**Background**

A maker of home fitness equipment needs an elliptical cross trainer for adults who exercise daily in a flat or spare room. The user stands on two pedals that travel round a flat oval, and pushes and pulls two tall moving handles. Planned volume is 20,000 a year. It is a mid-priced product: cost matters, but not at the expense of strength.

**Goals**

- Stride of at least 350 mm. The middle of the foot rises no more than 220 mm.
- The motion carries smoothly through both ends of the stride, and is quiet enough for a flat.
- Resistance is set by hand in at least six steps, from 40 W or less to 130 W or more at 60 pedal cycles a minute.
- A display shows speed, distance, energy and the user's pulse. There is also a rest for a phone up to 75 mm wide and a place for a 74 mm sports bottle.

**Constraints**

- A user of 125 kg may put all their weight on one pedal. Nothing may take a permanent set at 2.5 times that load.
- Space taken in use, moving parts included: 1,400 mm long, 700 mm wide, 1,850 mm high.
- Mass no more than 50 kg, so that two people can carry it at 25 kg each. One person must be able to roll it across a room.
- It must stand firm on a floor that is out of flat by 2 mm across the base.
- No mains socket is available.
- Sweat drips on it. Fingers must be kept out of the drive.
- It ships part-assembled, and the buyer finishes it with hand tools.

---

**A flat oval from a round crank**

I start with the foot's path. A pedal fixed to a crank pin goes round a circle, so a stride of 400 mm would also lift the foot 400 mm. I need to keep the length and lose most of the height. A long arm does it: its front rides on the crank pin and its tail rolls along a rail. A point between them draws an oval.

Where the pedal pivots on that arm sets the height. Halfway along, the pivot alone would rise about 200 mm, and the pedal's tilt adds to that. I put it 370 mm behind the pin, on an arm that reaches 565 mm to the roller. With a 203 mm crank the pivot then travels 408 mm and rises 125 mm. The pedal's front end is pinned to the bottom of the handle lever, which sets the tilt, between about 2° and 19° heel-up, so the middle of the tread rises about 180 mm.

The crank could sit behind the user or in front. Behind, a 203 mm crank needs more than 406 mm of height just where people step on. In front, the drive shares its frame with the mast, and only a low spine and two rails lie at the back. I choose the front.

**Where 125 kg goes**

The worst case is 1,230 N on one pedal. The middle of the tread is 209 mm behind the pivot and the joint with the lever is 378 mm ahead of it. The lever must therefore hold the front down with 1,230 × 209 / 378 = 680 N, and the pivot carries 1,910 N. Of that, 370/565 goes to the roller, about 1,250 N. With the arm at its steepest I estimate 1.4 kN. The crank pin keeps about 660 N.

- **Roller arm:** 40 × 20 × 3 tube on edge, section modulus 2,286 mm³. 1,400 N × 195 mm gives about 120 MPa.
- **Rail:** 38 × 2 tube, spanning 573 mm from its middle foot to the rear saddle. 1,400 × 573 / 4 / 1,935 mm³ gives 104 MPa. At 2.5 times the load that is 259 MPa, which S235 would not stand, so the rails are S355.
- **Crankshaft:** the pin load acts 138 mm outside the bearing, and the foot and the lever force lie 13 and 53 mm outboard of the arm. 91 + 16 + 36 = 143 N m on a 25 mm journal gives 93 MPa. The left bearing stands further out and sees 122 N m, but up to 134 N m of torque passes it too; together that is about 110 MPa. The shaft is S355.
- **Crank:** 60 mm wide round the pin, but only 40 × 16 mm in the middle. With the crank at the bottom, the pin's 87 N m bends it there at about 55 MPa. A middle of full width would add about 0.85 kg to the pair for nothing.

The roller is acetal, for quiet running. Its hollow tread, 41 mm in radius, sits on a 40 mm crown on an extruded aluminium track and guides itself without flanges rubbing. It is solid, because a ribbed moulding would be too weak. The track runs at least 42 mm past the roller's centre at both ends of its travel.

The pedal arm is one 32 × 4.5 tube bent into a U, so the pedal screws down on two legs. Handle and swing arm form one lever on a 20 mm cross axle. Welded tubes are never quite true, so the lever's lower joint has a second axis, a stud turning in two bushes, and the linkage can't bind. Bolts at the slow joints clamp steel spacers that run in sintered bronze bushes, so full tightening leaves the joint free.

**Carrying through the ends of the stride**

At each end of the stride the feet push little, so something must store energy. A cast-iron rim of 118 mm outer and 72 mm inner radius, 26 mm wide, weighs 5.1 kg and has an inertia of 0.049 kg m². On the crankshaft at 60 turns a minute it would hold only 1 J. Geared up about 8.3 times it holds ½ × 0.049 × 52² = 66 J. A quarter turn at 60 W costs 15 J, which slows it by about 12 %.

One ribbed belt does this in a single stage, from a 256 mm pulley to 30 mm grooves cut in the flywheel shaft itself. A chain would be noisier and need oil. At 150 W the belt pulls 2.9 N m / 15 mm = 190 N. With 250 N in each strand at rest, the slack side still keeps about 155 N. Two ball bearings press on the belt's back as the idler. A jack screw tips their arm and a pivot bolt locks it.

**Resistance without a socket**

A friction pad wears and drifts, and an electromagnet needs more current than two AA cells can give for long. I use ferrite magnets beside an aluminium ring on the flywheel's rim; nothing touches. Twelve magnets sit on a curved carrier. A spring closes it to a 2 mm gap against a stop screw, and a cable pulls it open. The knob has eight detents 15° apart. Its 8 mm radius drum winds 14.7 mm of cable over the 105°, which swings the carrier 5.4°. Because the carrier swings, the gap opens unevenly: the magnet next to the pivot moves least. I accept that for a single pivot.

**Making 20,000 a year**

The frame is stock tube, sawn, coped, drilled, MIG-welded and powder-coated. Forks, saddles and plates are stamped. Handles, swing arms and pedal arms are bent on a mandrel. The bearing housings are plain tubes sized right through after welding, with circlips as shoulders, because weld heat would spoil a finished seat. Cranks are forged, and each is keyed, slit and clamped on the shaft so that it comes off again. Their 42CrMo4 pins are pressed in 0.06 mm tight. Shrouds, covers, console, pedals, pulley and wheels are injection moulded with draft. The rollers are turned from acetal bar.

Bearings, belt, magnets, screws, display and cells are bought. The console runs on two AA cells. A magnet in the pulley trips a reed switch once a turn, and stainless plates on two fixed grips pick up the pulse.

**Putting it together**

The frame is welded and coated, then takes its stabilisers, wheels, feet and tracks. Brake carrier, idler, crankshaft with pulley, flywheel and belt follow, the belt is jacked tight, and the shrouds close. The mast slips 100 mm over the post and is held by four M8 screws. Its brake cable and sensor lead part at that joint, so it can be packed separately. Then come cranks, roller arms, levers, pedals, handles and console.

**Check against the brief**

- **Stride and rise:** met, 408 mm at the pivot and about 180 mm at the middle of the tread.
- **Smoothness and noise:** to be tested.
- **Resistance:** eight steps, met. I estimate 30 to 150 W at 60 turns a minute; to be tested.
- **Display and pulse:** speed and distance come from the reed switch. Nothing tells the console which resistance level is set, and without it energy would be only a rough estimate. So the user keys in the level, and the console counts energy from a table of watts by level and speed. That table is to be measured. The pulse reading is to be tested.
- **Phone and bottle:** met, with an 84 mm notch and a 76 mm hoop. A phone on the ledge hides the middle keys, part of the outer ones and most of the display. That stays open: the ledge must move clear of both. The holder's floor is two wires, so a slim can won't stand in it.
- **125 kg on one pedal:** met by hand sums for arm, rail and shaft, not yet for cross axle and crank keys. At 2.5 times the load they reach about 300, 259 and 275 MPa against yields of 355, 355 and, for the shaft's thicker bar, 345. The lever's 750 and 250 N, together 790 N, bend the axle 134 mm outside its bush: 790 × 134 / 785 mm³ = 135 MPa, and 337 MPa in the overload. C45 yields near 305 normalised and 430 quenched and tempered, so the axle must be ordered in the latter state. A crank key alone would take 2.5 × 134 N m / 12.5 mm = 27 kN on 17 × 3 mm, about 525 MPa, too much for the S355 crank. The clamp's share must be worked out, or the joint made stronger.
- **2.5 times that load:** met by hand sums at the bearings of head and crankshaft and in the roller's body, but not at the roller's own bearings. Through the stride, the bearings see most with the crank about 30° below its rearmost point. The lever then presses 750 N down and 250 N rearward, and the pin carries 665 N down and 250 N rearward. The outer bearing in the arm's head takes (665 × 34.5 mm + 56 N m) / 31 mm = 2.5 kN down and (250 × 34.5 mm + 13 N m) / 31 mm = 0.7 kN rearward, together 2.6 kN, so 6.6 kN in the overload. A 6003, with a static rating of about 3.3 kN, would dent and grow noisy, and a 6303 with 6.5 kN has nothing to spare. The head therefore has 6304 bearings, rated at about 7.8 kN. The crankshaft's right one takes (665 × 196.5 mm + 56 N m) / 59 mm = 3.2 kN down and (250 × 196.5 mm + 13 N m) / 59 mm = 1.1 kN rearward, so 8.3 kN in the overload, and 8.6 kN with the belt's pull. A 6005 is rated at about 6.6 kN, so these are 6305, at about 11 kN. A ribbed, moulded roller would see an estimated 27 MPa in daily use against a fatigue limit near 30, and 2.5 × 27 = 68 MPa in the overload against a yield near 65. The solid one takes 1,400 N on two seats of 26 × 8 mm, 3.4 MPa, and 8.4 MPa in the overload. Its 6000 bearings, rated at about 1.96 kN, then take 1.75 kN each if they share evenly, but contact 2 mm off centre gives one of them 3.5 kN × 19 / 34 = 1.96 kN. A larger size is needed. Where its tread meets the track I estimate a peak pressure of 52 MPa, and 70 MPa in the overload; such a contact starts to yield near 1.6 × 65 = 104 MPa. Turning costs more than moulding, and the tread's wear and fatigue are to be tested. The whole load path is to be tested, for fatigue too.
- **Crank pin:** its press fit must hold 660 × 53 mm + 16 + 36 N m, about 87 N m, and 2.5 times that in the overload; to be tested.
- **Size in use:** met, about 1,270 × 636 × 1,681 mm.
- **Mass:** missed. It is about 54.2 kg against 50. The strong arms, shaft and bearings cost that weight. At least 4.2 kg must come off. Half a millimetre less wall in spine and mast, a millimetre less in the post, and the inside of the flywheel's rim, where 1 kg at most may go and leaves about 58 J, give about 2.6 kg together. The rest must come from the pedal arms. Smoothness and strength have to be worked out again.
- **Rolling:** the front stands on wheels and the user lifts the rear; the effort is to be tested.
- **Uneven floor:** met. Off-centre facets on the rear caps give 3 mm.
- **No mains, hand tools:** met. Two AA cells feed the console, and from the mast on, parts slide together and screws or nuts hold them.
- **Sweat and fingers:** the drive is enclosed, the bearings must be ordered sealed and the frame is coated. The rollers run open on their tracks and could draw a finger in; guards aren't in the model yet and must be added. Corrosion is to be tested.
- **Cost:** not costed.

One risk remains in the shop. The pedal arm's U has a 50 mm radius on a 32 mm tube, so its outer side stretches 32 %. That bend must be proved before tooling is ordered.

**4.2 kg too many**

The model that follows doesn't have these lighter parts yet. Its weight holds up its release, and so do the roller bearings, the crank joint, the roller guards and the phone ledge.

design.py (build123d, millimetres) builds the pieces and their assembly, and ends with product, the parts list, where each made piece names the folder of its shop programs. Its other words: bodies: what moves as one, the first standing still; joins: how the copies of a body hold; joints: a tree, each at 0 in the pose drawn; stops: copies that meet at the end of a range; loops: pins that close a linkage; couples: gears, screws, belts and cables; followers: pushed along until they touch; springs: their two ends; cables: drawn only; order: each copy with the way it comes from, and how far; show: about six seconds of the product at work; carries: the load of its use; yearly: how many are made in a year; spec: the ratings, loads, sizes and flows of such a product. Part 1 of 3:

FILE: design.py
"""Elliptical cross trainer: front drive, rear rails, manual magnetic brake. x runs rearward; the left side is -y."""
import math
from functools import cache

from build123d import *


SIDES = LEFT, RIGHT = -1, 1
CUT, KEEP = Mode.SUBTRACT, Mode.INTERSECT
X, Y, Z = Vector(1, 0, 0), Vector(0, 1, 0), Vector(0, 0, 1)


def polar(r, angle):
    return r * math.cos(math.radians(angle)), r * math.sin(math.radians(angle))


def tan(angle):
    return math.tan(math.radians(angle))


def angle_of(x, z):
    return math.degrees(math.atan2(z, x))


def at(x, y, z, angle=0):
    """A place whose x points up by angle."""
    return Pos(x, y, z) * Rot(0, -angle, 0)


def out(side, y, x=0, z=0):
    """A place at y on that side whose z points outward."""
    return Pos(x, side * y, z) * Rot(-90 * side, 0, 0)


def spot(place, x=0, y=0, z=0):
    return (place * Pos(x, y, z)).position


def way(place, direction):
    return spot(place, *direction) - place.position


# Tubes are (diameter, wall) or (width, height, wall, corner radius)
# Corners of outlines and paths end in their radius; holes are (mouth, direction, diameter, depth)
SHEET, WALL = 3, 2.5
TIGHT = 0.01  # on the radius: bearings are pressed into seats N7; their shafts, g6, slide through by hand

# Base
WHEELBASE, FRONT_Z, REAR_Z = 1000, 33, 35
STABILISER, STABILISER_Y = (50, 1.5), 292
SADDLE_R, SADDLE_ARC, FRONT_SADDLE_Y, REAR_SADDLE_Y = STABILISER[0] / 2 + SHEET, 150, 85, 178
BOLT_Y, BOLT_TILT, CRUSH_SLEEVE = 60, 25, (-22.4, 24)  # a sleeve keeps each bolt from crushing the tube
PLUG_SCREW_Y, PLUG_SCREW_TURN = 238, 50
WHEEL_D, WHEEL_L, CAP_L, CAP_FACETS, CAP_THROW = 2 * FRONT_Z, 48, 34, 12, 1.5
SPINE, SPINE_Z = (50, 40, 2, 4), 40
SPINE_X, SPINE_TOP = (7, WHEELBASE - 10), SPINE_Z + SPINE[1] / 2
LANE, RAIL, RAIL_Z, RAIL_X = 151, (38, 2), 42, 392
CROSS, CROSS_X, CROSS_Y = (25, 40, 1.5, 3), 427, (SPINE[0] / 2, LANE - 14)
TRACK_X, TRACK_W, TRACK_R, TRACK_TOP = (440, 964), 34, 40, 63
TRACK_SCREWS = TRACK_X[0] + 8, TRACK_X[1] - 8
FOOT_PAD, FOOT_STUD = 10, 36  # heights; a jam nut locks each foot where it is set
WELD_NUT, WELD_NUT_HOLE = 6.5, 10.5  # DIN 929 M8: its height, and the hole for its collar

# Mast: heights run along it from the cross axle
LEAN, AXLE_X, AXLE_Z = 7, 152, 910
MAST_AT = at(AXLE_X, 0, AXLE_Z, -LEAN)
MAST, MAST_FOOT, MAST_TOP = (45, 45, 2, 4), -445, 376
FACE = MAST[0] / 2
MAST_SCREWS, COVER_PEG = (-432, -380), (11, -407)
POST, POST_TOP = (40, 40, 4, 5), -345
POST_FOOT = (SPINE_TOP - AXLE_Z) / polar(1, LEAN)[0]
AXLE_D, HUB, COLLAR_L, HUB_L, BUSH_FLANGE = 20, (38, 3), 45, 65, 3
WAVE_WASHER = 20.5, 32, 1.5  # as pressed; it takes up the lever's end play
HUB_Y = FACE + COLLAR_L + 2 * BUSH_FLANGE + WAVE_WASHER[2]
AXLE_Y = HUB_Y + HUB_L + BUSH_FLANGE + 0.1
GROMMET_HOLE = 12
BAR, BAR_H, BAR_SWEEP, BAR_L = (32, 1.5), 312, 32, 170
GRIP_R, GRIP_X, PLATE_L, PLATE_T, PLATE_ARC = 23, (55, BAR_L), 46, 0.5, 140
GRIP_MID = sum(GRIP_X) / 2
PLATE_X = GRIP_MID - 28, GRIP_MID + 28
HOLDER_SCREWS, HOLDER_WIRE = (-100, -150), 4
HOLDER_X = FACE + 1.5 + HOLDER_WIRE / 2
HOOP_X, HOOP_R, HOOP_H, HOLDER_FLOOR = 86, 40, -96, -195  # 76 clear, for a sports bottle of 74, which leans on the hoop
HOLDER_HALF = [(HOLDER_X, 8, HOLDER_FLOOR, 6), (HOOP_X, HOOP_R, HOLDER_FLOOR, 6), (HOOP_X, HOOP_R, HOOP_H, 6)]
HOOP, HOLDER_HOOK = (HOOP_X + 55, 0, HOOP_H, HOOP_R), [(HOLDER_X, 8, -53, 6), (38, 40, -46, 4)]

# Resistance knob: z stands out of the mast, x points down it
KNOB_H, KNOB_D, KNOB_TOP, HOUSING, HOUSING_SCREW = 156, 50, 50, (80, 66, 24), 29
KNOB_AT = MAST_AT * Pos(FACE, 0, KNOB_H) * Rot(0, 90, 0)
LEVELS, LEVEL_STEP = 8, 15
KNOB_TURN = (LEVELS - 1) * LEVEL_STEP
DETENT_R, DETENT_HOLE, BALL_D, STOP_R, STOP_D = 15, 2.8, 5, 20.3, 6  # the ball is greased
DRUM_R, DRUM_Z, SEAT_X, WIRE_D, SHEATH_D = 8, -6.5, 14.5, 1.2, 4  # the drum and the sheath's seat lie inside the mast
WIRE_SLOT = 2  # drum, seat, coupler, adjuster and post are slotted, so that finished cables hook in from the side
COUPLER, SENSOR_PLUG = (12, 9, 60), (5, 8, 20)  # cable and sensor lead part here, so that the mast comes off
COUPLER_AT, SENSOR_PLUG_AT = MAST_AT * Pos(0, 0, POST_TOP + 40), MAST_AT * Pos(-14.5, 6, POST_TOP + 40)
BALL_Z = HOUSING[2] + math.sqrt(BALL_D**2 - DETENT_HOLE**2) / 2
DETENT_SPRING = 0.8, 4.8, KNOB_TOP - WALL - BALL_Z - 1.95, 26  # wire, outside, fitted and free length: 31 N, 0.45 N m on the knob

# Drive: x runs along the beam from the crankshaft
CRANK_X, CRANK_H = 95.5, -613
DRIVE_AT = MAST_AT * Pos(CRANK_X, 0, CRANK_H)
CRANK_AXIS = DRIVE_AT.position
BEAM, BEAM_X = (30, 80, 2, 4), (POST[0] / 2 - CRANK_X, 290)
BEAM_Y = BEAM[0] / 2
LEG, LEG_X = (40, 30, 2, 4), 430
LEG_TOP = CRANK_AXIS.Z - (LEG_X - CRANK_AXIS.X) * tan(LEAN) - BEAM[1] / 2 / polar(1, LEAN)[0]
B6305, B6304, B6005, B6004, B6000 = (25, 62, 17), (20, 52, 15), (25, 47, 12), (20, 42, 12), (10, 26, 8)  # crankshaft and idler share a bore of 25
CIRCLIPS = {B6305: (65, 2), B6004: (44.5, 1.75), B6304: (55, 2)}  # DIN 472 for that bearing's seat: groove, thickness
CRANK_HUB_D, BEARING_HUB_D, BEARING_Y, CRANK_BEARING_Y = 70, 50, 22, 54  # the crank's hub is longer on the left
FLY_X, FLY_R, FLY_Y, FLY_W, FLY_BORE, KEY = 205, 118, 25, 26, 17, (5, 5, 18, 3)  # keys DIN 6885 A: width, height, length, depth in the shaft
FLY_HUB, FLY_RIM, FLY_WEB, FLY_CHAMFER = 20, 72, 8, 3
RING_T, RING_BORE, RING_BEND, RING_PCD = 2, 196, 4, 212  # the aluminium ring that carries the eddy currents
RING_R, RING_SCREWS = FLY_R + 0.2 + RING_T, [polar(RING_PCD / 2, 45 + 90 * k) for k in range(4)]
PULLEY_R, SMALL_PULLEY_R, PULLEY_W, BELT_Y, BELT_T = 128, 15, 18, 39, 3
BELT_RIBS, RIB_PITCH, BELT_BITE = 6, 2.34, 0.3  # belt section PJ, drawn tight into its wheels
FLANGE_D, FLANGE_T, FLANGE_PCD, FLANGE_BORE, SHAFT_COLLAR = 80, 6, 60, 35.2, 35
PULLEY_SCREWS = [polar(FLANGE_PCD / 2, 45 + 90 * k) for k in range(4)]
IDLER, IDLER_PIVOT, JACK_X = (160, -31), (252, -22), 277  # the jack screw tips the idler's arm and so tensions the belt; the pivot bolt then locks it
IDLER_BOSS, IDLER_ARM_Y, IDLER_ARM_T, IDLER_TAIL = 22, BEAM_Y + 3, 8, 10
IDLER_ARM = [(144, -15, 14), (144, -48, 14), (234, -64, 50), (290, -22, 30), (290, IDLER_TAIL, 4), (263, IDLER_TAIL, 6), (FLY_X, -48, 34), (172, -15, 14)]
IDLER_Y, IDLER_SEAT = BELT_Y - B6005[2], IDLER_ARM_Y + IDLER_ARM_T
JACK_Y, JACK_LUG, JACK_LUG_Y = IDLER_ARM_Y + IDLER_ARM_T / 2, (20, 8), (-10, 34)
REED, TRIGGER = (-52, 25), (10, 6)
CARRIER, MAGNET_T, MAGNET_GAP, MAGNET_ARC, MAGNETS = (3, 25), 8, 2, 8, 12
CARRIER_R = RING_R + MAGNET_GAP + MAGNET_T + CARRIER[0] / 2
CARRIER_FROM, CARRIER_TO, CARRIER_LEAD, BRAKE_SLEEVE, CARRIER_PIN = 184, 80, 10, (18, 1.9), 6
BRAKE_SWING, CARRIER_PIN_ANGLE = 5.4, 100  # at 60 crank turns a minute the levels take about 30, 34, 40, 48, 60, 77, 105 and 150 W
BRAKE_Y = FLY_Y + FLY_W / 2
BRAKE_SPACER_L, BRAKE_SLEEVE_L = FLY_Y + FLY_W + BEAM_Y - BEAM[2], FLY_Y + FLY_W - BEAM_Y - 1
BRAKE_PIVOT = spot(at(FLY_X, 0, 0, CARRIER_FROM), CARRIER_R + (CARRIER[0] + BRAKE_SLEEVE[0]) / 2, 0, CARRIER_LEAD)
BRAKE_TIP = spot(at(FLY_X, 0, 0, CARRIER_PIN_ANGLE), CARRIER_R + (CARRIER[0] + CARRIER_PIN) / 2)
BRAKE_SPRING = 1.1, 10, BRAKE_TIP.Z - CARRIER_PIN / 2 - BEAM[1] / 2, 67  # wire, outside, fitted and free length
SPRING_Y, CABLE_Y, CABLE_Z = 7, -6, BRAKE_TIP.Z + 1
BRAKE_POST, BRAKE_POST_Z = (6, 16), (BEAM[1] / 2, CABLE_Z + 9)
BRAKE_POSTS = (55, CABLE_Y), (BRAKE_TIP.X + 16, 1)  # for the cable's adjuster, and for the stop screw that sets the magnets' gap

# Cranks and roller arms: x runs along the arm from the crank pin. Links pass each other and the shrouds with 25 mm for a finger
CRANK_R, CRANK_POSE, CRANK_W, CRANK_WAIST, CRANK_T, CRANK_Y = 203, 77.5, 60, 40, 16, 90
EYE_R, EYE_L, CRANK_KEY = 31, 30, (8, 7, 25, 4)  # the crank's eye is keyed, slit and clamped on the shaft, and slides off when loosened
PINCH_X, PINCH_Y, PINCH_Z, PINCH_WELL, SLIT = -19, 12, (CRANK_T - EYE_L) / 2, 14.5, 2
CRANK_FACE = CRANK_Y + CRANK_T
EYE_Y, PIN_SEAT = CRANK_FACE - EYE_L, 28
HUB_COVER_FOOT, HUB_COVER_SCREWS = -33, [(25, -10), (25, 10)]
HEAD_D, HEAD_L, HEAD_Y, HEAD_SUNK = 60, 53, CRANK_FACE + 3, 7  # the end screw lies sunk in the head
HEAD_BEARINGS = HEAD_Y, HEAD_Y + HEAD_L - HEAD_SUNK - B6304[2]
ARM, ELBOW, ELBOW_R, TAIL, TAIL_DROP = (40, 20, 3, 9), 445, 150, 139, 30
ROLLER_AT = at(ELBOW, 0, 0, -TAIL_DROP) * at(TAIL, 0, 0, 90)
ROLLER_R, ROLLER_RIM, ROLLER_W = 31, 36, 46
ROLLER_Z = TRACK_TOP + ROLLER_R
SLEEVE, SLEEVE_HOLE, SPACER = (26, 3), 26.2, (14, 1.5)
JOURNAL_D, ROLLER_SPACER_D, SPACER_BORE = 15.95, 14.5, 10.2  # these spacers bear an M10 bolt tightened to 48 N m
BUSH = 16, 20.04, 12, 24, 2  # bore, outside, length, flange
WIDE, NARROW, STAND_OFF, END_PLAY = 58, 26, 8, 0.6  # between the cheeks of the forks
FORK_REACH, ROLLER_REACH, ROLLER_SHEET = 28, 48, 6
STUD_D, STUD_COLLAR, SPOT_FACE, FORK_SLEEVE = 16, (22, 3), 1.5, NARROW + 2 * SHEET + 4
KNUCKLE_SPRING = 16.3, 22, 1  # a wave washer as pressed; it takes up the knuckle's end play
PIVOT, PIVOT_Y = (370, 34), 3
PIVOT_LUG = [(-24, -42, 3), (24, -42, 3), (20, 20, 20), (-20, 20, 20)], 4, [(0, 0, SLEEVE_HOLE)]  # welded to the arm's flanks, where it bends least

# Pedal arms: x runs along the pedal from its pivot, y outward from the pivot's middle
PEDAL_TUBE, PEDAL_BEND, PEDAL_TUBE_Z, PEDAL_TUBE_END, PEDAL_TUBE_X = (32, 4.5), 50, 30, 70, 337
DECK, PIVOT_GAP = PEDAL_TUBE_Z + PEDAL_TUBE[0] / 2, 2 * PEDAL_BEND - PEDAL_TUBE[0] - 2 * SHEET  # the bracket lies between the legs of the U
LONG_SLEEVE, SHORT_SLEEVE = (gap - 2 * BUSH[4] - END_PLAY for gap in (PIVOT_GAP, NARROW))
JOINT = -378, 169
JOINT_ANGLE = angle_of(-JOINT[0], JOINT[1] - PEDAL_TUBE_Z)
JOINT_AT = at(JOINT[0], 0, JOINT[1], -90 - JOINT_ANGLE)
PEDAL_X, PEDAL_W, PEDAL_Y, PEDAL_RIM, PEDAL_FLOOR = (20, 398), 150, 10, (44, 27), (13, 16)
PEDAL_SCREWS, PEDAL_SEAT = [(x, y) for x in (108, 240) for y in (-PEDAL_BEND, PEDAL_BEND)], 3  # they lie sunk under the tread
FORK_CHEEK = [(-17, FORK_REACH, 0), (-17, -15, 14), (17, -15, 14), (17, FORK_REACH, 0)]
SWING_CHEEK = [(-19, FORK_REACH, 0), (-19, -19, 17), (19, -19, 17), (19, FORK_REACH, 0)]
ROLLER_CHEEK = [(-24, ROLLER_REACH, 0), (-24, 34, 10), (-10, -14, 10), (10, -14, 10), (24, 34, 10), (24, ROLLER_REACH, 0)]
BRACKET_CHEEK = [(-16, DECK, 0), (-16, -16, 15), (16, -16, 15), (34, 18, 30), (100, 18, 5), (100, DECK, 0)]
FORK_HOLES, SWING_FORK_HOLES, BRACKET_HOLES = [(0, 0, 10.5)], [(0, 0, SLEEVE_HOLE)], [(0, 0, 10.5), (52, 28, 8)]
VENT = 6

# Swing arms and handles: z runs up the lever from the cross axle, y outward from its tube
SWING_TUBE, HANDLE, FOAM, LEVER_BEND, LEVER_Y = (28.6, 3), (32, 1.5), (38, 3.8), 64, 116  # the foam is stretched over the handle
SWING_KNEES, SWING_L, SWING_OUT = (120, 235), 552, LANE + PIVOT_Y + PEDAL_BEND - LEVER_Y
KNUCKLE = 48, -SWING_L - FORK_REACH
COPE_FROM, STUB_L, HANDLE_FOOT, HANDLE_BOLTS = 12, 105, 21, (45, 85)
HANDLE_KNEES, HANDLE_TOP, FOAM_FROM = ((0, 0, 160), (80, 178, 300)), (-69, 176, 742), 75

# Shrouds and mast foot cover: outlines in x and z, each at its y
SHROUD = {
    0: [(-22, 285, 40), (75, 62, 30), (642, 62, 30), (446, 446, 170), (68, 467, 70)],
    52: [(-12, 285, 36), (55, 124, 26), (618, 104, 22), (440, 437, 160), (74, 457, 65)],
    61: [(48, 280, 20), (85, 155, 14), (553, 148, 14), (441, 376, 110), (100, 395, 45)],
    63: [(50, 280, 18), (86.5, 157, 12), (549.5, 150, 12), (439.5, 374, 108), (101.5, 393, 43)],
}
SHROUD_WALL, DISC_R, DISC_Y = 2.8, 91, 65
SHROUD_SEAMS = [(129, 480, 138, 388), (303, 480, 350, 374), (361, 480, 361, 374)]
POST_SCREW = 85, 431, POST[1] / 2  # x, z, and the y of the face that it bears on
SHROUD_SCREWS = (LEG_X, 128, LEG[1] / 2), (441, 389, 0), (560, 135, 0)
COVER_OUTLINE, COVER_Y, COVER_EDGE, COVER_SCREW = [(38, 370, 5), (222, 370, 5), (168, 533, 45), (60, 572, 16)], (30, 45), 13, (170, 474)
WELL = 10

# Console: x runs down its face from the display, z out of it
CONSOLE_TILT, CONSOLE_SEAM, CONSOLE_BACK, MOUNT_X = 28.5, -20, -48, 94
MOUNT_AT = MAST_AT * at(0, 0, MAST_TOP, -CONSOLE_TILT)
CONSOLE_AT = MOUNT_AT * Pos(-MOUNT_X, 0, SHEET - CONSOLE_BACK)
CONSOLE = [(-78, 0, 200), (-62, -82, 24), (60, -90, 800), (178, -85, 30), (194, 0, 150), (178, 85, 30), (60, 90, 800), (-62, 82, 24)]
CONSOLE_SIDE = [(-90, -30, 0), (214, -30, 0), (144, 15, 6), (116, 15, 4), (114, 0, 1), (-90, 0, 0)]
WINDOW, LENS, KEY_PANEL, KEY_X, KEY_SIZE = (42, 81), (70, 125, 26), (32, 119), 83, (10, 32)
KEY_SEAM = 63
KEYS = [(KEY_X + x, y) for x in (-7, 7) for y in (-38, 0, 38)]
MOUNT, MOUNT_SCREWS = (-40, 78, 50), [(x, y) for x in (-28, 68) for y in (-40, 40)]  # a driver passes before and behind the grip bars
DISPLAY = -WINDOW[0] / 2 - 4, WINDOW[0] / 2 + 4, WINDOW[1] / 2 + 5
BOARD, BOARD_TOP, BOARD_T = (-38, 112, 66), -10.5, 1.6
BOARD_SCREWS = [(x, s * y) for x, y in ((-32, 56), (58, 20), (106, 20)) for s in SIDES]
BOARD_PLUGS = [(28, -24), (57, 8), (57, -8), (57, -32)]  # cells, reed switch, left and right pulse
CASE_SCREWS = [(x, s * y) for x, y in ((-50, 58), (104, 73)) for s in SIDES]
BAY, CELL_X, DOOR, DOOR_SCREWS = (36, 62, 17), 7.7, (44, 90, 2), ((0, -39), (0, 39))


def cope(centre, axis, d, across):
    """The seat that a hole saw cuts through a tube so wide."""
    return Vector(centre) - axis * across / 2, axis, d, across


SPINE_HOLES = [cope((x, 0, z), Y, 2 * SADDLE_R, SPINE[0]) for x, z in ((0, FRONT_Z), (WHEELBASE, REAR_Z))]
CROSS_HOLES = [cope((0, LANE, 0), X, RAIL[0], CROSS[1])]
ROLLER_ARM_HOLES = [cope((0, 0, 0), Y, HEAD_D, ARM[1])]
SWING_HOLES = [cope((0, 0, 0), Y, HUB[0], SWING_TUBE[0])]
MAST_HOLES = [
    ((0, -FACE, 0), Y, AXLE_D + 0.5, 2 * FACE),
    ((0, -FACE, BAR_H), Y, GROMMET_HOLE, 2 * FACE),
    ((COVER_PEG[0], -FACE, COVER_PEG[1]), Y, 8.5, 2 * FACE),
    *[((0, -FACE, h), Y, 9, 2 * FACE) for h in MAST_SCREWS],
    *[((FACE, 0, KNOB_H + s * HOUSING_SCREW), -X, 4.5, 2 * FACE) for s in SIDES],
    *[((FACE, 0, h), -X, 3.3, 5) for h in HOLDER_SCREWS],
    ((FACE, 1.5, KNOB_H - 4.5), -X, 34, 5),
]
POST_TAPS = [(spot(MAST_AT.inverse(), POST_SCREW[0], s * POST_SCREW[2], POST_SCREW[1]), -s * Y, 4, 8) for s in SIDES]
POST_HOLES = [((POST[0] / 2, 0, CRANK_H + CABLE_Z), -X, GROMMET_HOLE, 8), *[((0, -POST[1] / 2, h), Y, WELD_NUT_HOLE, POST[1]) for h in MAST_SCREWS]]
BEAM_HOLES = [
    (BRAKE_PIVOT - BEAM_Y * Y, Y, SPACER[0] + 0.2, 5),
    (BRAKE_PIVOT + BEAM_Y * Y, -Y, 10.5, 5),
    ((IDLER_PIVOT[0], -BEAM_Y, IDLER_PIVOT[1]), Y, IDLER_BOSS + 0.2, BEAM[0]),
    ((REED[0], BEAM_Y, REED[1]), -Y, 8.2, BEAM[0]),
    ((BRAKE_TIP.X + BRAKE_SPRING[1] / 2, SPRING_Y, BEAM[1] / 2), -Z, 3, 5),
]
HUB_HOLES = (0, CRANK_HUB_D + 0.2), (FLY_X, BEARING_HUB_D + 0.2)
IDLER_ARM_HOLE, IDLER_ARM_TAP = [((*IDLER_PIVOT, 0), Z, 10.5, IDLER_ARM_T)], [((*IDLER, 0), Z, 8, IDLER_ARM_T + 3)]
IDLER_BOSS_TAP, JACK_LUG_TAP = [((0, 0, 0), Z, 10, 2 * IDLER_ARM_Y + 3)], [((0, JACK_Y, 0), Z, 8, JACK_LUG[1] + 3)]
BRAKE_POST_TAP = [((BRAKE_POST[0] / 2, 0, CABLE_Z), -X, 6, BRAKE_POST[0] + 2)]

RING_TAPS = [((x, y, -FLY_W / 2), Z, 5, 10) for x, y in RING_SCREWS]
LEG_HOLES = [((0, -LEG[1] / 2, SHROUD_SCREWS[0][1]), Y, 3.3, LEG[1])]
RAIL_HOLES = [
    cope((WHEELBASE, 0, REAR_Z), Y, 2 * SADDLE_R, RAIL[0]),
    ((CROSS_X, 0, RAIL_Z - RAIL[0] / 2), Z, WELD_NUT_HOLE, 5),
    *[((x, 0, RAIL_Z + RAIL[0] / 2), -Z, 3.3, 5) for x in TRACK_SCREWS],
]
TRACK_HOLES = [((x, 0, TRACK_TOP), -Z, 4.5, 5) for x in TRACK_SCREWS]
STABILISER_HOLES = [((0, s * BOLT_Y, t * STABILISER[0] / 2), -t * Z, d, 5) for s in SIDES for t, d in ((-1, 11), (1, SPACER[0] + 0.2))]
PLUG_SCREW_AT = [Rot(0, PLUG_SCREW_TURN, 0) * Pos(0, s * PLUG_SCREW_Y, STABILISER[0] / 2) for s in SIDES]
PLUG_SCREW_HOLES = [(p.position, way(p, -Z), 3.3, 5) for p in PLUG_SCREW_AT]
PLUG_HOLE = [((STABILISER[0] / 2, 0, PLUG_SCREW_Y - STABILISER_Y), -X, 4.3, 8)]  # the screw cuts its thread in the tube, and pins the plug

BAR_HOLES = [((x, 0, BAR[0] / 2), -Z, 7.5, BAR[0]) for x in (GRIP_MID, *PLATE_X)]
STUB_HOLES = SWING_HOLES + [((SWING_TUBE[0] / 2, 0, z), -X, 8.5, SWING_TUBE[0]) for z in HANDLE_BOLTS]
HANDLE_HOLES = [((HANDLE[0] / 2, 0, z), -X, 8.5, HANDLE[0]) for z in HANDLE_BOLTS]
PEDAL_ARM_HOLES = [((x, y, DECK), -Z, 6.6, PEDAL_TUBE[0]) for x, y in PEDAL_SCREWS]
CRANK_BORES = [((x, 0, CRANK_T / 2), -Z, d, depth) for x, d, depth in ((0, B6005[0], EYE_L), (CRANK_R, PIN_SEAT, CRANK_T))]
CRANK_TAPS = [((x, y, CRANK_T / 2), -Z, 4, 10) for x, y in HUB_COVER_SCREWS]
PINCH_HOLES = [((PINCH_X, y, PINCH_Z), along, d, depth) for y, along, d, depth in ((PINCH_Y + 1, Y, PINCH_WELL, EYE_R), (1, Y, 8.5, PINCH_Y), (-1, -Y, 8, EYE_R))]


def rounded(corners, close=False):
    """Straights from corner to corner, with an arc in each corner that has a radius."""
    points, edges, stops = [Vector(*c[:-1]) for c in corners], [], []
    for k, p in enumerate(points):
        a, b, r = (points[k - 1] - p).normalized(), (points[(k + 1) % len(points)] - p).normalized(), corners[k][-1]
        back = r / tan(a.get_angle(b) / 2) if r else 0
        stops.append((p + a * back, p + b * back, -a, r))
    for k, (start, end, heading, r) in enumerate(stops):
        if (k or close) and (start - stops[k - 1][1]).length > 1e-4:
            edges.append(Edge.make_line(stops[k - 1][1], start))
        if r:
            edges.append(Edge.make_tangent_arc(start, heading, end))
    return Wire(edges)


def outline(corners):
    """The face inside these corners; a corner without a radius is sharp."""
    return Face(rounded([(*c, 0)[:3] for c in corners], close=True))


def inset(corners, by):
    """An anticlockwise outline moved inward."""
    moved = []
    for before, (x, y, r), after in zip(corners[-1:] + corners, corners, corners[1:] + corners):
        a, b = Vector(x - before[0], y - before[1]).normalized(), Vector(after[0] - x, after[1] - y).normalized()
        shift = Z.cross(a + b) * (by / (1 + a.dot(b)))
        moved.append((x + shift.X, y + shift.Y, r and max(r - math.copysign(by, a.cross(b).Z), 0.5)))
    return moved


def oblong(x0, x1, half, r):
    return [(x0, -half, r), (x1, -half, r), (x1, half, r), (x0, half, r)]


def body(levels, wall=0):
    """A solid through outlines at their heights; with a wall, the room inside it, open below."""
    return Solid.make_loft([Pos(0, 0, z - wall) * rounded(inset(corners, 0.85 * wall), close=True) for z, corners in levels.items()], ruled=True)


def drafted(corners, z0, z1, draft=1):
    """A block of this outline at z0, narrowing toward z1."""
    return body({z0: corners, z1: inset(corners, abs(z1 - z0) * tan(draft))})


def pegs(places, z0, z1, d, mode=Mode.ADD, draft=0.55):
    """Round bosses or cored holes, d across at z0 and narrowing toward z1."""
    h = abs(z1 - z0)
    add([Solid.make_cone(d / 2, d / 2 - h * tan(draft), h, Plane((p[0], p[1], z0), z_dir=(0, 0, z1 - z0))) for p in places], mode=mode)


def drill(holes):
    if holes:
        add([Solid.make_cylinder(d / 2, depth + 2, Plane(Vector(mouth) - along, z_dir=along)) for mouth, along, d, depth in holes], mode=CUT)


def spin(profile, mode=Mode.ADD):
    revolve(Plane.XZ * outline(profile), Axis.Z, mode=mode)


def section(size):
    with BuildSketch() as s:
        if len(size) == 2:
            Circle(size[0] / 2)
            if size[1]:
                Circle(size[0] / 2 - size[1], mode=CUT)
        else:
            w, h, wall, r = size
            RectangleRounded(w, h, r)
            RectangleRounded(w - 2 * wall, h - 2 * wall, r - wall, mode=CUT)
    return s.face()


def tube(size, plane, start, end, mode=Mode.ADD):
    extrude(plane.offset(start) * section(size), end - start, dir=plane.z_dir, mode=mode)


def bent(size, corners, across=None):
    start, heading = Vector(*corners[0][:3]), Vector(*corners[1][:3]) - Vector(*corners[0][:3])
    sweep(Plane(start, x_dir=across, z_dir=heading) * section(size), rounded(corners))


# ---- Base frame

def make_spine():
    with BuildPart() as p:
        tube(SPINE, Plane.YZ.shift_origin((0, 0, SPINE_Z)), *SPINE_X)
        drill(SPINE_HOLES)
    return p.part


def make_rail():
    with BuildPart() as p:
        tube(RAIL, Plane.YZ.shift_origin((0, 0, RAIL_Z)), RAIL_X, SPINE_X[1])
        drill(RAIL_HOLES)
    return p.part


def make_cross_tube():
    with BuildPart() as p:
        tube(CROSS, Plane.ZX, *CROSS_Y)
        drill(CROSS_HOLES)
    return p.part


def make_arch(r, t, arc, half):
    """A strip pressed round the y axis, r to its outside."""
    with BuildPart() as p:
        revolve(Rot(0, -90 - arc / 2, 0) * outline(oblong(r - t, r, half, 0)), Axis.Y, arc)
    return p.part


def make_saddle(half):
    with BuildPart() as p:
        add(make_arch(SADDLE_R, SHEET, SADDLE_ARC, half))
        drill([((0, s * BOLT_Y, SADDLE_R), -Z, 11, 6) for s in SIDES])
    return p.part


def make_stabiliser(holes=()):
    with BuildPart() as p:
        tube(STABILISER, Plane.ZX, -STABILISER_Y, STABILISER_Y)
        drill([*STABILISER_HOLES, *holes])
    return p.part


def track_outline():
    """The crown that the roller runs on, and the seat on the rail."""
    crown = [(y, TRACK_TOP - TRACK_R + math.sqrt(TRACK_R**2 - y**2)) for y in (TRACK_W / 2, 0, -TRACK_W / 2)]
    seat = [(y, RAIL_Z + math.sqrt(RAIL[0] ** 2 / 4 - y**2)) for y in (-12, 0, 12)]
    with BuildLine() as line:
        ThreePointArc(*crown)
        Polyline(crown[2], (crown[2][0], seat[0][1]), seat[0])
        ThreePointArc(*seat)
        Polyline(seat[2], (crown[0][0], seat[2][1]), crown[0])
    return line.wire()


def make_track():
    with BuildPart() as p:
        extrude(Plane.YZ.offset(TRACK_X[0]) * Face(track_outline()), TRACK_X[1] - TRACK_X[0], dir=X)
        drill(TRACK_HOLES)
    return p.part


def make_wheel():
    r, bore, end = WHEEL_D / 2, STABILISER[0] / 2 + 0.3, WHEEL_L - 3
    with BuildPart() as p:
        spin([(r - 3, 0), (r, 0), (r - 0.5, WHEEL_L, 3), (4.5, WHEEL_L), (4.5, end), (r - 3.5, end, 1)])
        for k in range(12):  # ribs that run on the tube
            add(Rot(0, 0, 30 * k) * drafted(oblong(bore - 0.45, r - 1.2, 1.3, 0), end + 0.5, 0.5, 0.55).moved(Pos(0.45, 0, 0)))
    return p.part


def make_wheel_plug(holes=PLUG_HOLE):
    r = STABILISER[0] / 2 - STABILISER[1]
    with BuildPart() as p:
        spin([(1.65, -8), (3.9, -8), (4.1, 0), (r - 3.6, 0), (r - 2.9, -64), (r - 0.9, -64), (r - 0.3, 0), (r + 1.5, 0), (r + 1.5, WALL),
              (6.1, WALL), (6, 4.7), (4.2, 4.7), (4.1, 8.4), (1.65, 8.4)])
        drill(holes)
    return p.part


def make_levelling_cap():
    """Solid rubber, stretched over the tube. Its facets stand off centre, so that turning it raises or lowers that corner."""
    r, end, bore = REAR_Z / polar(1, 180 / CAP_FACETS)[0], CAP_L - 3, STABILISER[0] / 2 - 0.4
    facets = [(CAP_THROW + x, y, 3) for x, y in (polar(r, (k + 0.5) * 360 / CAP_FACETS) for k in range(CAP_FACETS))]
    with BuildPart() as p:
        add(body({0: facets, CAP_L - 5: inset(facets, 0.5), CAP_L: inset(facets, 4)}))
        pegs([(0, 0)], 1, -7, STABILISER[0] + 5.2)
        pegs([(0, 0)], -7, end, 2 * bore + 0.3, CUT)
        pegs([(0, 0)], CAP_L + 1, CAP_L - 0.8, 54, CUT)
    return p.part


def make_post():
    with BuildPart() as p:
        tube(POST, Plane.XY, POST_FOOT - 10, POST_TOP)
        split(bisect_by=Plane(at(0, 0, POST_FOOT, LEAN)))
        drill(POST_HOLES + POST_TAPS)
    return p.part


def make_beam():
    with BuildPart() as p:
        tube(BEAM, Plane.YZ, *BEAM_X)
        drill(BEAM_HOLES + [((x, -BEAM_Y, 0), Y, d, BEAM[0]) for x, d in HUB_HOLES])
    return p.part


def make_leg():
    with BuildPart() as p:
        tube(LEG, Plane.XY, SPINE_TOP, LEG_TOP + 10)
        split(bisect_by=Plane(at(0, 0, LEG_TOP, -LEAN)), keep=Keep.BOTTOM)
        drill(LEG_HOLES)
    return p.part


def make_brake_post():
    with BuildPart() as p:
        extrude(Pos(0, 0, BRAKE_POST_Z[0]) * Face.make_rect(*BRAKE_POST), BRAKE_POST_Z[1] - BRAKE_POST_Z[0])
        drill(BRAKE_POST_TAP)
        extrude(Pos(0, 0, CABLE_Z) * Face.make_rect(BRAKE_POST[0], WIRE_SLOT), BRAKE_POST_Z[1] - CABLE_Z, mode=CUT)
    return p.part


def make_jack_lug():
    with BuildPart() as p:
        with Locations((0, JACK_LUG_Y[0], 0)):
            Box(JACK_LUG[0], JACK_LUG_Y[1] - JACK_LUG_Y[0], JACK_LUG[1], align=(Align.CENTER, Align.MIN, Align.MIN))
        drill(JACK_LUG_TAP)
    return p.part


CRANK_HUB, BEARING_HUB = (CRANK_HUB_D, BEARING_Y + CRANK_BEARING_Y, B6305, 0), (BEARING_HUB_D, 2 * BEARING_Y, B6004, 0)
ARM_HEAD = HEAD_D, HEAD_L, B6304, HEAD_SUNK
CLIP_PLAY = 0.1  # the spacer keeps the bearings so far off their circlips, and free of preload


def span(d, length, bearing, sunk):
    """The length of the spacer between a housing's inner rings."""
    return length - sunk - 2 * bearing[2]


def circlip_heights(d, length, bearing, sunk):
    return bearing[2] + CLIP_PLAY, length - sunk - bearing[2] - CLIP_PLAY - CIRCLIPS[bearing][1]


def make_housing(d, length, bearing, sunk):
    """A tube that is sized right through after welding. Two circlips are the shoulders of its bearings; the far one may lie sunk."""
    groove, t = CIRCLIPS[bearing]
    with BuildPart() as p:
        tube((d, (d - bearing[1]) / 2 + TIGHT), Plane.XY, 0, length)
        for z in circlip_heights(d, length, bearing, sunk):
            tube((groove, 0), Plane.XY, z - 0.05, z + t + 0.05, CUT)
    return p.part


# ---- Drive. On each shaft an end screw clamps the inner rings and their spacers against a shoulder

CRANK_JOURNAL, JOURNAL, PIN_JOURNAL = ((bearing[0] - TIGHT) / 2 for bearing in (B6305, B6004, B6304))  # radii
CRANK_STEP, IDLER_STEP, FLY_STEP, PIN_STEP = 32, 30, 25, 27  # diameters of the shoulders and spacers
SHAFT_END, TAP_DEPTH = CRANK_FACE - 1, 22
CRANKSHAFT = [(CRANK_JOURNAL - 0.5, -SHAFT_END), (CRANK_JOURNAL, 0.5 - SHAFT_END), (CRANK_JOURNAL, BEARING_Y), (CRANK_STEP / 2, BEARING_Y),
              (CRANK_STEP / 2, BEARING_Y + 1), (SHAFT_COLLAR / 2, BEARING_Y + 4), (SHAFT_COLLAR / 2, 44), (CRANK_STEP / 2, 49), (CRANK_STEP / 2, EYE_Y),
              (CRANK_JOURNAL, EYE_Y), (CRANK_JOURNAL, SHAFT_END - 0.5), (CRANK_JOURNAL - 0.5, SHAFT_END)]
FLY_END, PULLEY_Y = 0.5 - FLY_Y - FLY_W, (BELT_Y - PULLEY_W / 2, BELT_Y + PULLEY_W / 2)
FLY_SHAFT = [(8, FLY_END), (FLY_BORE / 2 - 0.01, FLY_END + 0.5), (FLY_BORE / 2 - 0.01, 0.5 - FLY_Y), (JOURNAL - 0.5, 0.5 - FLY_Y), (JOURNAL, 1.5 - FLY_Y),
             (JOURNAL, BEARING_Y), (FLY_STEP / 2, BEARING_Y), (FLY_STEP / 2, PULLEY_Y[0]), (SMALL_PULLEY_R, PULLEY_Y[0]), (SMALL_PULLEY_R, PULLEY_Y[1])]
RIBS_AT, RIB_DEPTH, RIB_ROOT = [BELT_Y + (k - (BELT_RIBS - 1) / 2) * RIB_PITCH for k in range(BELT_RIBS)], 2, 0.5
KEY_Y, KEY_FLOOR, CRANK_KEY_Y, CRANK_KEY_FLOOR = -FLY_Y - FLY_W / 2, FLY_BORE / 2 - KEY[3], (EYE_Y + SHAFT_END) / 2, B6005[0] / 2 - CRANK_KEY[3]
KEYWAY, CRANK_KEYWAY = KEY_FLOOR + KEY[1] + 0.3, CRANK_KEY_FLOOR + CRANK_KEY[1] + 0.3
PIN_FACE, PIN_SHOULDER, PIN_FIT, PIN_HEAD = HEAD_BEARINGS[1] + B6304[2], HEAD_Y - CRANK_Y, PIN_SEAT / 2 + 3 * TIGHT, 32  # the pin is pressed into the crank, H7/x6
PIN_END = PIN_FACE - CRANK_Y - 0.5
CRANK_PIN = [(PIN_HEAD / 2 - 0.5, -2), (PIN_HEAD / 2, -1.5), (PIN_HEAD / 2, 0), (PIN_FIT, 0), (PIN_FIT, PIN_SHOULDER - 1.5), (PIN_STEP / 2, PIN_SHOULDER),
             (PIN_JOURNAL, PIN_SHOULDER), (PIN_JOURNAL, PIN_END - 0.5), (PIN_JOURNAL - 0.5, PIN_END)]
IDLER_SHOULDER, IDLER_END = IDLER_Y - IDLER_SEAT, IDLER_Y + 2 * B6005[2] - IDLER_SEAT - 0.5
IDLER_SPACER = [(IDLER_STEP / 2, 0), (IDLER_STEP / 2, IDLER_SHOULDER), (CRANK_JOURNAL, IDLER_SHOULDER), (CRANK_JOURNAL, IDLER_END - 0.5), (CRANK_JOURNAL - 0.5, IDLER_END)]
# Spacers: bore, outside, length
CRANK_SPACER, CRANK_COLLAR = ((B6005[0] + 0.2, CRANK_STEP, length) for length in (span(*CRANK_HUB), EYE_Y - CRANK_BEARING_Y))
FLY_SPACER, FLY_COLLAR = ((B6004[0] + 0.2, FLY_STEP, length) for length in (span(*BEARING_HUB), FLY_Y - BEARING_Y))
HEAD_SPACER = B6304[0] + 0.2, PIN_STEP, span(*ARM_HEAD)
SHORT_SPACER, LONG_SPACER = ((SPACER_BORE, JOURNAL_D, length) for length in (NARROW, PIVOT_GAP))  # they run in the bushes; the bolt clamps them, and the joint stays free
ROLLER_SPACER, ROLLER_STAND_OFF = ((SPACER_BORE, ROLLER_SPACER_D, length) for length in (NARROW, STAND_OFF))


def shaft(profile, tapped):
    """A turned shaft, with an M8 hole at the ends named by their sign."""
    spin([(0, profile[0][1]), *profile, (0, profile[-1][1])])
    for s in tapped:
        z = profile[-(s > 0)][1]
        spin([(0, z), (4, z), (4, z - s * TAP_DEPTH), (3.4, z - s * TAP_DEPTH), (3.4, z - s * (TAP_DEPTH + 4)), (0, z - s * (TAP_DEPTH + 6))], CUT)


def make_crankshaft():
    with BuildPart() as p:
        shaft(CRANKSHAFT, SIDES)
        add([Pos(0, CRANK_KEY_FLOOR, s * CRANK_KEY_Y) * Rot(0, 0, 90) * make_key(*CRANK_KEY) for s in SIDES], mode=CUT)
    return p.part


def make_idler_arm():
    with BuildPart() as p:
        extrude(outline(IDLER_ARM), IDLER_ARM_T, dir=Z)
        drill(IDLER_ARM_HOLE + IDLER_ARM_TAP)
    return p.part


def make_idler_spacer():
    with BuildPart() as p:
        shaft(IDLER_SPACER, [])
        drill([((0, 0, 0), Z, 8.5, IDLER_END)])
    return p.part


def make_flange():
    with BuildPart() as p:
        tube((FLANGE_D, (FLANGE_D - FLANGE_BORE) / 2), Plane.XY, 0, FLANGE_T)
        drill([((x, y, 0), Z, 6, FLANGE_T) for x, y in PULLEY_SCREWS])
    return p.part


def make_pulley():
    """Its rim is smooth: the ribs of the belt run in the small pulley's grooves only."""
    r, h, magnet = PULLEY_R, PULLEY_W / 2, [(math.hypot(*REED), 0)]
    with BuildPart() as p:
        spin([(SHAFT_COLLAR / 2 + 0.1, -1.5), (r - 3.2, -1.5, 1), (r - 3, -h), (r - 0.1, -h), (r, 0), (r - 0.1, h),
              (r - 3, h), (r - 3.2, 1.5, 1), (SHAFT_COLLAR / 2 + 0.1, 1.5)])
        for s in SIDES:
            spin([(42, s), (42.15, s * 7), (44.15, s * 7), (44.3, s)])
            add([Rot(0, 0, 45 * k + 22.5) * drafted(oblong(43, r - 2, 1.1, 0), s, s * 6.5) for k in range(8)])
        pegs(magnet, -1, -1.5 - TRIGGER[1], TRIGGER[0] + 4.5)
        pegs(magnet, -1.5 - TRIGGER[1], -1.5, TRIGGER[0] + 0.3, CUT)
        drill([((x, y, -1.5), Z, 6.6, 3) for x, y in PULLEY_SCREWS])
    return p.part


def make_belt():
    def loop(t):
        wheels = [(Vector(0, 0), PULLEY_R + t), (Vector(*IDLER), t - BELT_T - B6005[1] / 2), (Vector(FLY_X, 0), SMALL_PULLEY_R + t)]
        normals = [(b - a).normalized().rotate(Axis.Z, -math.degrees(math.acos((ra - rb) / (b - a).length))) for (a, ra), (b, rb) in zip(wheels, wheels[1:] + wheels)]
        with BuildLine() as line:
            for k, (c, r) in enumerate(wheels):
                Line(wheels[k - 1][0] + normals[k - 1] * wheels[k - 1][1], c + normals[k - 1] * r)
                TangentArc(c + normals[k - 1] * r, c + normals[k] * r, tangent=Z.cross(normals[k - 1]))
        return line.wire()

    with BuildPart() as p:
        extrude(Face(loop(BELT_T + BELT_BITE), [loop(-BELT_BITE)]), BELT_RIBS * RIB_PITCH / 2, both=True)
    return p.part

def make_flywheel_shaft():
    mouth = RIB_ROOT / 2 + RIB_DEPTH * tan(20)
    with BuildPart() as p:
        shaft(FLY_SHAFT, [-1])
        for z in RIBS_AT:
            spin([(SMALL_PULLEY_R, z - mouth), (SMALL_PULLEY_R, z + mouth), (SMALL_PULLEY_R - RIB_DEPTH, z + RIB_ROOT / 2),
                  (SMALL_PULLEY_R - RIB_DEPTH, z - RIB_ROOT / 2)], CUT)
        add(Pos(KEY_FLOOR, 0, KEY_Y) * make_key(*KEY), mode=CUT)
    return p.part


def make_key(width, height, length, _):
    with BuildPart() as p:
        with BuildSketch(Plane.YZ):
            SlotOverall(length, width, rotation=90)
        extrude(amount=height)
    return p.part


def flywheel_section(stock=0):
    """Hub, web and rim; with stock, as cast."""
    half, slope = FLY_W / 2 + stock, tan(15)
    foot = (FLY_W - FLY_WEB) / 2 * slope
    side = [(0 if stock else FLY_BORE / 2, half), (FLY_HUB - stock * slope, half), (FLY_HUB + foot, FLY_WEB / 2, 4), (FLY_RIM - foot, FLY_WEB / 2, 4),
            (FLY_RIM + stock * slope, half)]
    side += [(FLY_R + stock, half, 1.5 * stock)] if stock else [(FLY_R - FLY_CHAMFER, half), (FLY_R, half - FLY_CHAMFER)]
    return side + [(FLY_R + stock + 0.5, 0)] * bool(stock) + [(c[0], -c[1], *c[2:]) for c in reversed(side)]

def make_flywheel():
    with BuildPart() as p:
        spin(flywheel_section())
        extrude(outline(oblong(0, KEYWAY, KEY[0] / 2, 0)), FLY_W, both=True, mode=CUT)
        drill([(mouth, along, *size) for mouth, along, d, depth in RING_TAPS for size in ((d, depth - 1), (4.2, depth + 1.5))])
    return p.part


def make_brake_ring():
    """A drawn cup over the flywheel's rim; z = 0 is the face that it is screwed to."""
    with BuildPart() as p:
        spin([(RING_BORE / 2, -RING_T), (RING_R, -RING_T, RING_BEND + RING_T), (RING_R, FLY_W + 1), (RING_R - RING_T, FLY_W + 1),
              (RING_R - RING_T, 0, RING_BEND), (RING_BORE / 2, 0)])
        drill([((x, y, 0), -Z, 5.5, RING_T) for x, y in RING_SCREWS])
    return p.part


def carrier_path():
    """The arc that bears the magnets, with a straight end for the sleeve."""
    pivot, tip, r, end = at(FLY_X, 0, 0, CARRIER_FROM), at(FLY_X, 0, 0, CARRIER_TO), CARRIER_R, CARRIER_LEAD + 6
    return [(*spot(pivot, r, 0, end), 0), (*spot(pivot, r, 0, -r * tan((CARRIER_FROM - CARRIER_TO) / 2)), r), (*spot(tip, r, 0, -6), 0)]


def make_magnet_carrier():
    path = rounded(carrier_path())
    with BuildPart() as p:
        sweep(Plane(path @ 0, x_dir=Y, z_dir=path % 0) * Face.make_rect(*CARRIER[::-1]), path)
    return p.part


def make_brake_magnet():
    return make_arch(RING_R + MAGNET_GAP + MAGNET_T, MAGNET_T, MAGNET_ARC - 0.5, CARRIER[1] / 2)


# ---- Cranks, roller arms, pedals

def make_crank_forging():
    with BuildPart() as p:
        with BuildSketch():
            with Locations((CRANK_R / 2, 0)):
                SlotOverall(CRANK_R + CRANK_WAIST, CRANK_WAIST)
        extrude(amount=CRANK_T / 2, both=True, taper=6)
        fillet(p.edges().group_by(Axis.Z)[0] + p.edges().group_by(Axis.Z)[-1], 3)
        spin([(0, CRANK_T / 2), (EYE_R - CRANK_T / 2 * tan(6), CRANK_T / 2, 3), (EYE_R, 0), (EYE_R - (EYE_L - CRANK_T / 2) * tan(6), CRANK_T / 2 - EYE_L, 3),
              (0, CRANK_T / 2 - EYE_L)])
        with BuildPart(mode=Mode.PRIVATE) as pin_eye:
            face = CRANK_W / 2 - CRANK_T / 2 * tan(6)
            spin([(0, CRANK_T / 2), (face, CRANK_T / 2, 3), (CRANK_W / 2, 0), (face, -CRANK_T / 2, 3), (0, -CRANK_T / 2)])
        add(Pos(CRANK_R, 0, 0) * pin_eye.part)
    return p.part


def make_crank():
    with BuildPart() as p:
        add(make_crank_forging())
        drill(CRANK_BORES + PINCH_HOLES)
        drill([(mouth, along, *size) for mouth, along, d, depth in CRANK_TAPS for size in ((d, depth - 1), (3.3, depth + 1.5))])
        with BuildSketch():
            Rectangle(CRANK_KEY[0], CRANK_KEYWAY, align=(Align.CENTER, Align.MIN))
            Rectangle(EYE_R + 1, SLIT, align=(Align.MAX, Align.CENTER))
        extrude(amount=EYE_L, both=True, mode=CUT)
    return p.part


def make_crank_pin():
    with BuildPart() as p:
        shaft(CRANK_PIN, [1])
    return p.part


def hub_cover_notch():
    return drafted(oblong(10, 70, CRANK_WAIST / 2 + 1.5, 0), HUB_COVER_FOOT - 1, 0, 1.5)


def make_hub_cover():
    """z = 0 is the crank's face, to which it is screwed."""
    with BuildPart() as p:
        spin([(0, 8), (31.5, 8), (34, 5), (41.5, 3, 3), (44.5, -7), (45, -14), (48, -17), (48.5, HUB_COVER_FOOT), (51, HUB_COVER_FOOT), (50.5, -16, 2),
              (47.5, -13), (47, -6), (43.5, 5, 5), (35.5, 7.3), (33, 10, 1.5), (0, 10)])
        add(hub_cover_notch(), mode=CUT)
        pegs(HUB_COVER_SCREWS, 9, 0, 12.6)
        pegs(HUB_COVER_SCREWS, 11, WALL, 8.8, CUT)
        pegs(HUB_COVER_SCREWS, WALL, -1, 4.6, CUT)
    return p.part


ROLLER_ARM_PATH = [(8, 0, 0, 0), (ELBOW, 0, 0, ELBOW_R), (*spot(ROLLER_AT, 0, 0, ROLLER_REACH), 0)]


def make_roller_arm():
    with BuildPart() as p:
        bent(ARM, ROLLER_ARM_PATH, Z)
        drill(ROLLER_ARM_HOLES)
    return p.part


def make_sleeve(size, length, holes=()):
    with BuildPart() as p:
        tube(size, Plane.XY, *sorted((0, length)))
        drill(holes)
    return p.part


def make_fork(cheek, gap, holes, t=SHEET):
    """A U of sheet, with its web on top and the pivot's hole at the origin."""
    top, half = cheek[0][1], gap / 2 + t
    u = [(-half, -30), (t - half, -30), (t - half, top - t, t), (half - t, top - t, t), (half - t, -30), (half, -30), (half, top, 2 * t), (-half, top, 2 * t)]
    with BuildPart() as p:
        extrude(Plane.YZ * outline(u), 150, both=True)
        extrude(Plane.XZ * outline(cheek), half + 1, both=True, mode=KEEP)
        drill([((x, -half, z), Y, d, 2 * half) for x, z, d in holes])
        drill([(((cheek[0][0] + cheek[-1][0]) / 2, 0, top), -Z, VENT, t)])
    return p.part


ROLLER_SEAT = B6000[1] - 0.08


def make_roller():
    """Turned solid from bar. Its hollow tread keeps it on the track's crown."""
    half, seat, r = ROLLER_W / 2, ROLLER_SEAT / 2, TRACK_R + 1
    side = [(seat - 1, NARROW / 2), (seat, NARROW / 2), (seat, half), (ROLLER_RIM, half, 1)]
    with BuildPart() as p:
        spin([*side, *[(c[0], -c[1], *c[2:]) for c in reversed(side)]])
        Torus(ROLLER_R + r, r, mode=CUT)
    return p.part


def pedal_arm_path(side):
    y, r, z = side * PEDAL_BEND, PEDAL_BEND, PEDAL_TUBE_Z
    return [(*spot(JOINT_AT, 0, y, FORK_REACH), 0), (0, y, z, r), (PEDAL_TUBE_X, y, z, r), (PEDAL_TUBE_X, -y, z, r), (PEDAL_TUBE_END, -y, z, 0)]


def make_pedal_arm(side):
    with BuildPart() as p:
        bent(PEDAL_TUBE, pedal_arm_path(side))
        drill(PEDAL_ARM_HOLES)
    return p.part


def make_pedal(side):
    (x0, x1), half, (under, floor), (toe, heel) = PEDAL_X, PEDAL_W / 2, PEDAL_FLOOR, PEDAL_RIM
    plan, screws = [(x0, -half, 55), (x1, -half, 62), (x1, half, 62), (x0, half, 55)], [(x, y - side * PEDAL_Y) for x, y in PEDAL_SCREWS]
    with BuildPart() as p:
        add(drafted(plan, 0, toe))
        extrude(Plane.XZ * outline([(150, toe + 1), (150, toe - 1), (245, toe - 1, 120), (315, heel, 120), (x1 + 5, heel), (x1 + 5, toe + 1)]),
                PEDAL_W, both=True, mode=CUT)
        add([drafted(inset(plan, 3), toe + 1, floor), drafted(inset(plan, 3.3), -1, under)], mode=CUT)
        with BuildPart(mode=Mode.PRIVATE) as ribs:
            add([drafted(oblong(x - 1.1, x + 1.1, half, 0), under + 1, 0) for x in range(42, 390, 22)])
            add([Pos(0, y) * drafted(oblong(x0, x1, 1.1, 0), under + 1, 0) for y in {0, *(y for _, y in screws)}])
            add(drafted(inset(plan, 1.5), 0, floor), mode=KEEP)
        add(ribs.part)
        with BuildSketch(Plane.XY.offset(floor)):
            with Locations(((x0 + x1) / 2, 0)):
                with GridLocations(8, 0, 44, 1):
                    Rectangle(2, PEDAL_W)
            add(outline(inset(plan, 10)), mode=KEEP)
            add([Pos(x, y) * outline(oblong(-8.5, 8.5, 8.5, 0)) for x, y in screws], mode=CUT)
        extrude(amount=2.5)
        pegs(screws, under + 1, 0, 19)
        pegs(screws, floor, PEDAL_SEAT, 14, CUT)
        pegs(screws, PEDAL_SEAT, -1, 6.9, CUT)
    return p.part


KNUCKLE_COLLAR = FORK_SLEEVE / 2 + BUSH[4]
KNUCKLE_NECK, KNUCKLE_JOURNAL = KNUCKLE[0] - SLEEVE[0] / 2 + SPOT_FACE - KNUCKLE_COLLAR, 2 * KNUCKLE_COLLAR + KNUCKLE_SPRING[2]
KNUCKLE_SEAT = [((-SLEEVE[0] / 2, 0, SHORT_SLEEVE / 2), X, STUD_D + 0.2, SPOT_FACE - 1)]
KNUCKLE_STUD = [(JOURNAL_D / 2 - 0.5, -KNUCKLE_JOURNAL), (JOURNAL_D / 2, 0.5 - KNUCKLE_JOURNAL), (JOURNAL_D / 2, 0), (STUD_COLLAR[0] / 2, 0),
                (STUD_COLLAR[0] / 2, STUD_COLLAR[1]), (STUD_D / 2, STUD_COLLAR[1]), (STUD_D / 2, KNUCKLE_NECK)]


def make_knuckle_stud():
    """It turns in the bushes of the swing arm's fork, so that the pedal arm can't bind."""
    with BuildPart() as p:
        shaft(KNUCKLE_STUD, [-1])
    return p.part


# ---- Mast and levers

def make_mast():
    with BuildPart() as p:
        tube(MAST, Plane.XY, MAST_FOOT, MAST_TOP + 30)
        split(bisect_by=Plane(at(0, 0, MAST_TOP, -CONSOLE_TILT)), keep=Keep.BOTTOM)
        drill(MAST_HOLES)
    return p.part


def make_plate(corners, t, holes):
    with BuildPart() as p:
        extrude(outline(corners), t, dir=Z)
        drill([((x, y, 0), Z, d, t) for x, y, d in holes])
    return p.part


CONSOLE_PLATE = oblong(*MOUNT, 8), SHEET, [(0, 0, 24), *[(x, y, 5.5) for x, y in MOUNT_SCREWS]]
HOLDER_PLATE = oblong(-HOLDER_SCREWS[0] - 12, -HOLDER_SCREWS[1] + 12, 13, 4), 1.5, [(-h, 0, 4.5) for h in HOLDER_SCREWS]
LENS_PLATE = oblong(-LENS[0] / 2, LENS[0] / 2, LENS[1] / 2, LENS[2]), 1, []
AXLE = [(AXLE_D / 2 - 1, -AXLE_Y), (AXLE_D / 2, 1 - AXLE_Y), (AXLE_D / 2, AXLE_Y - 1), (AXLE_D / 2 - 1, AXLE_Y)]
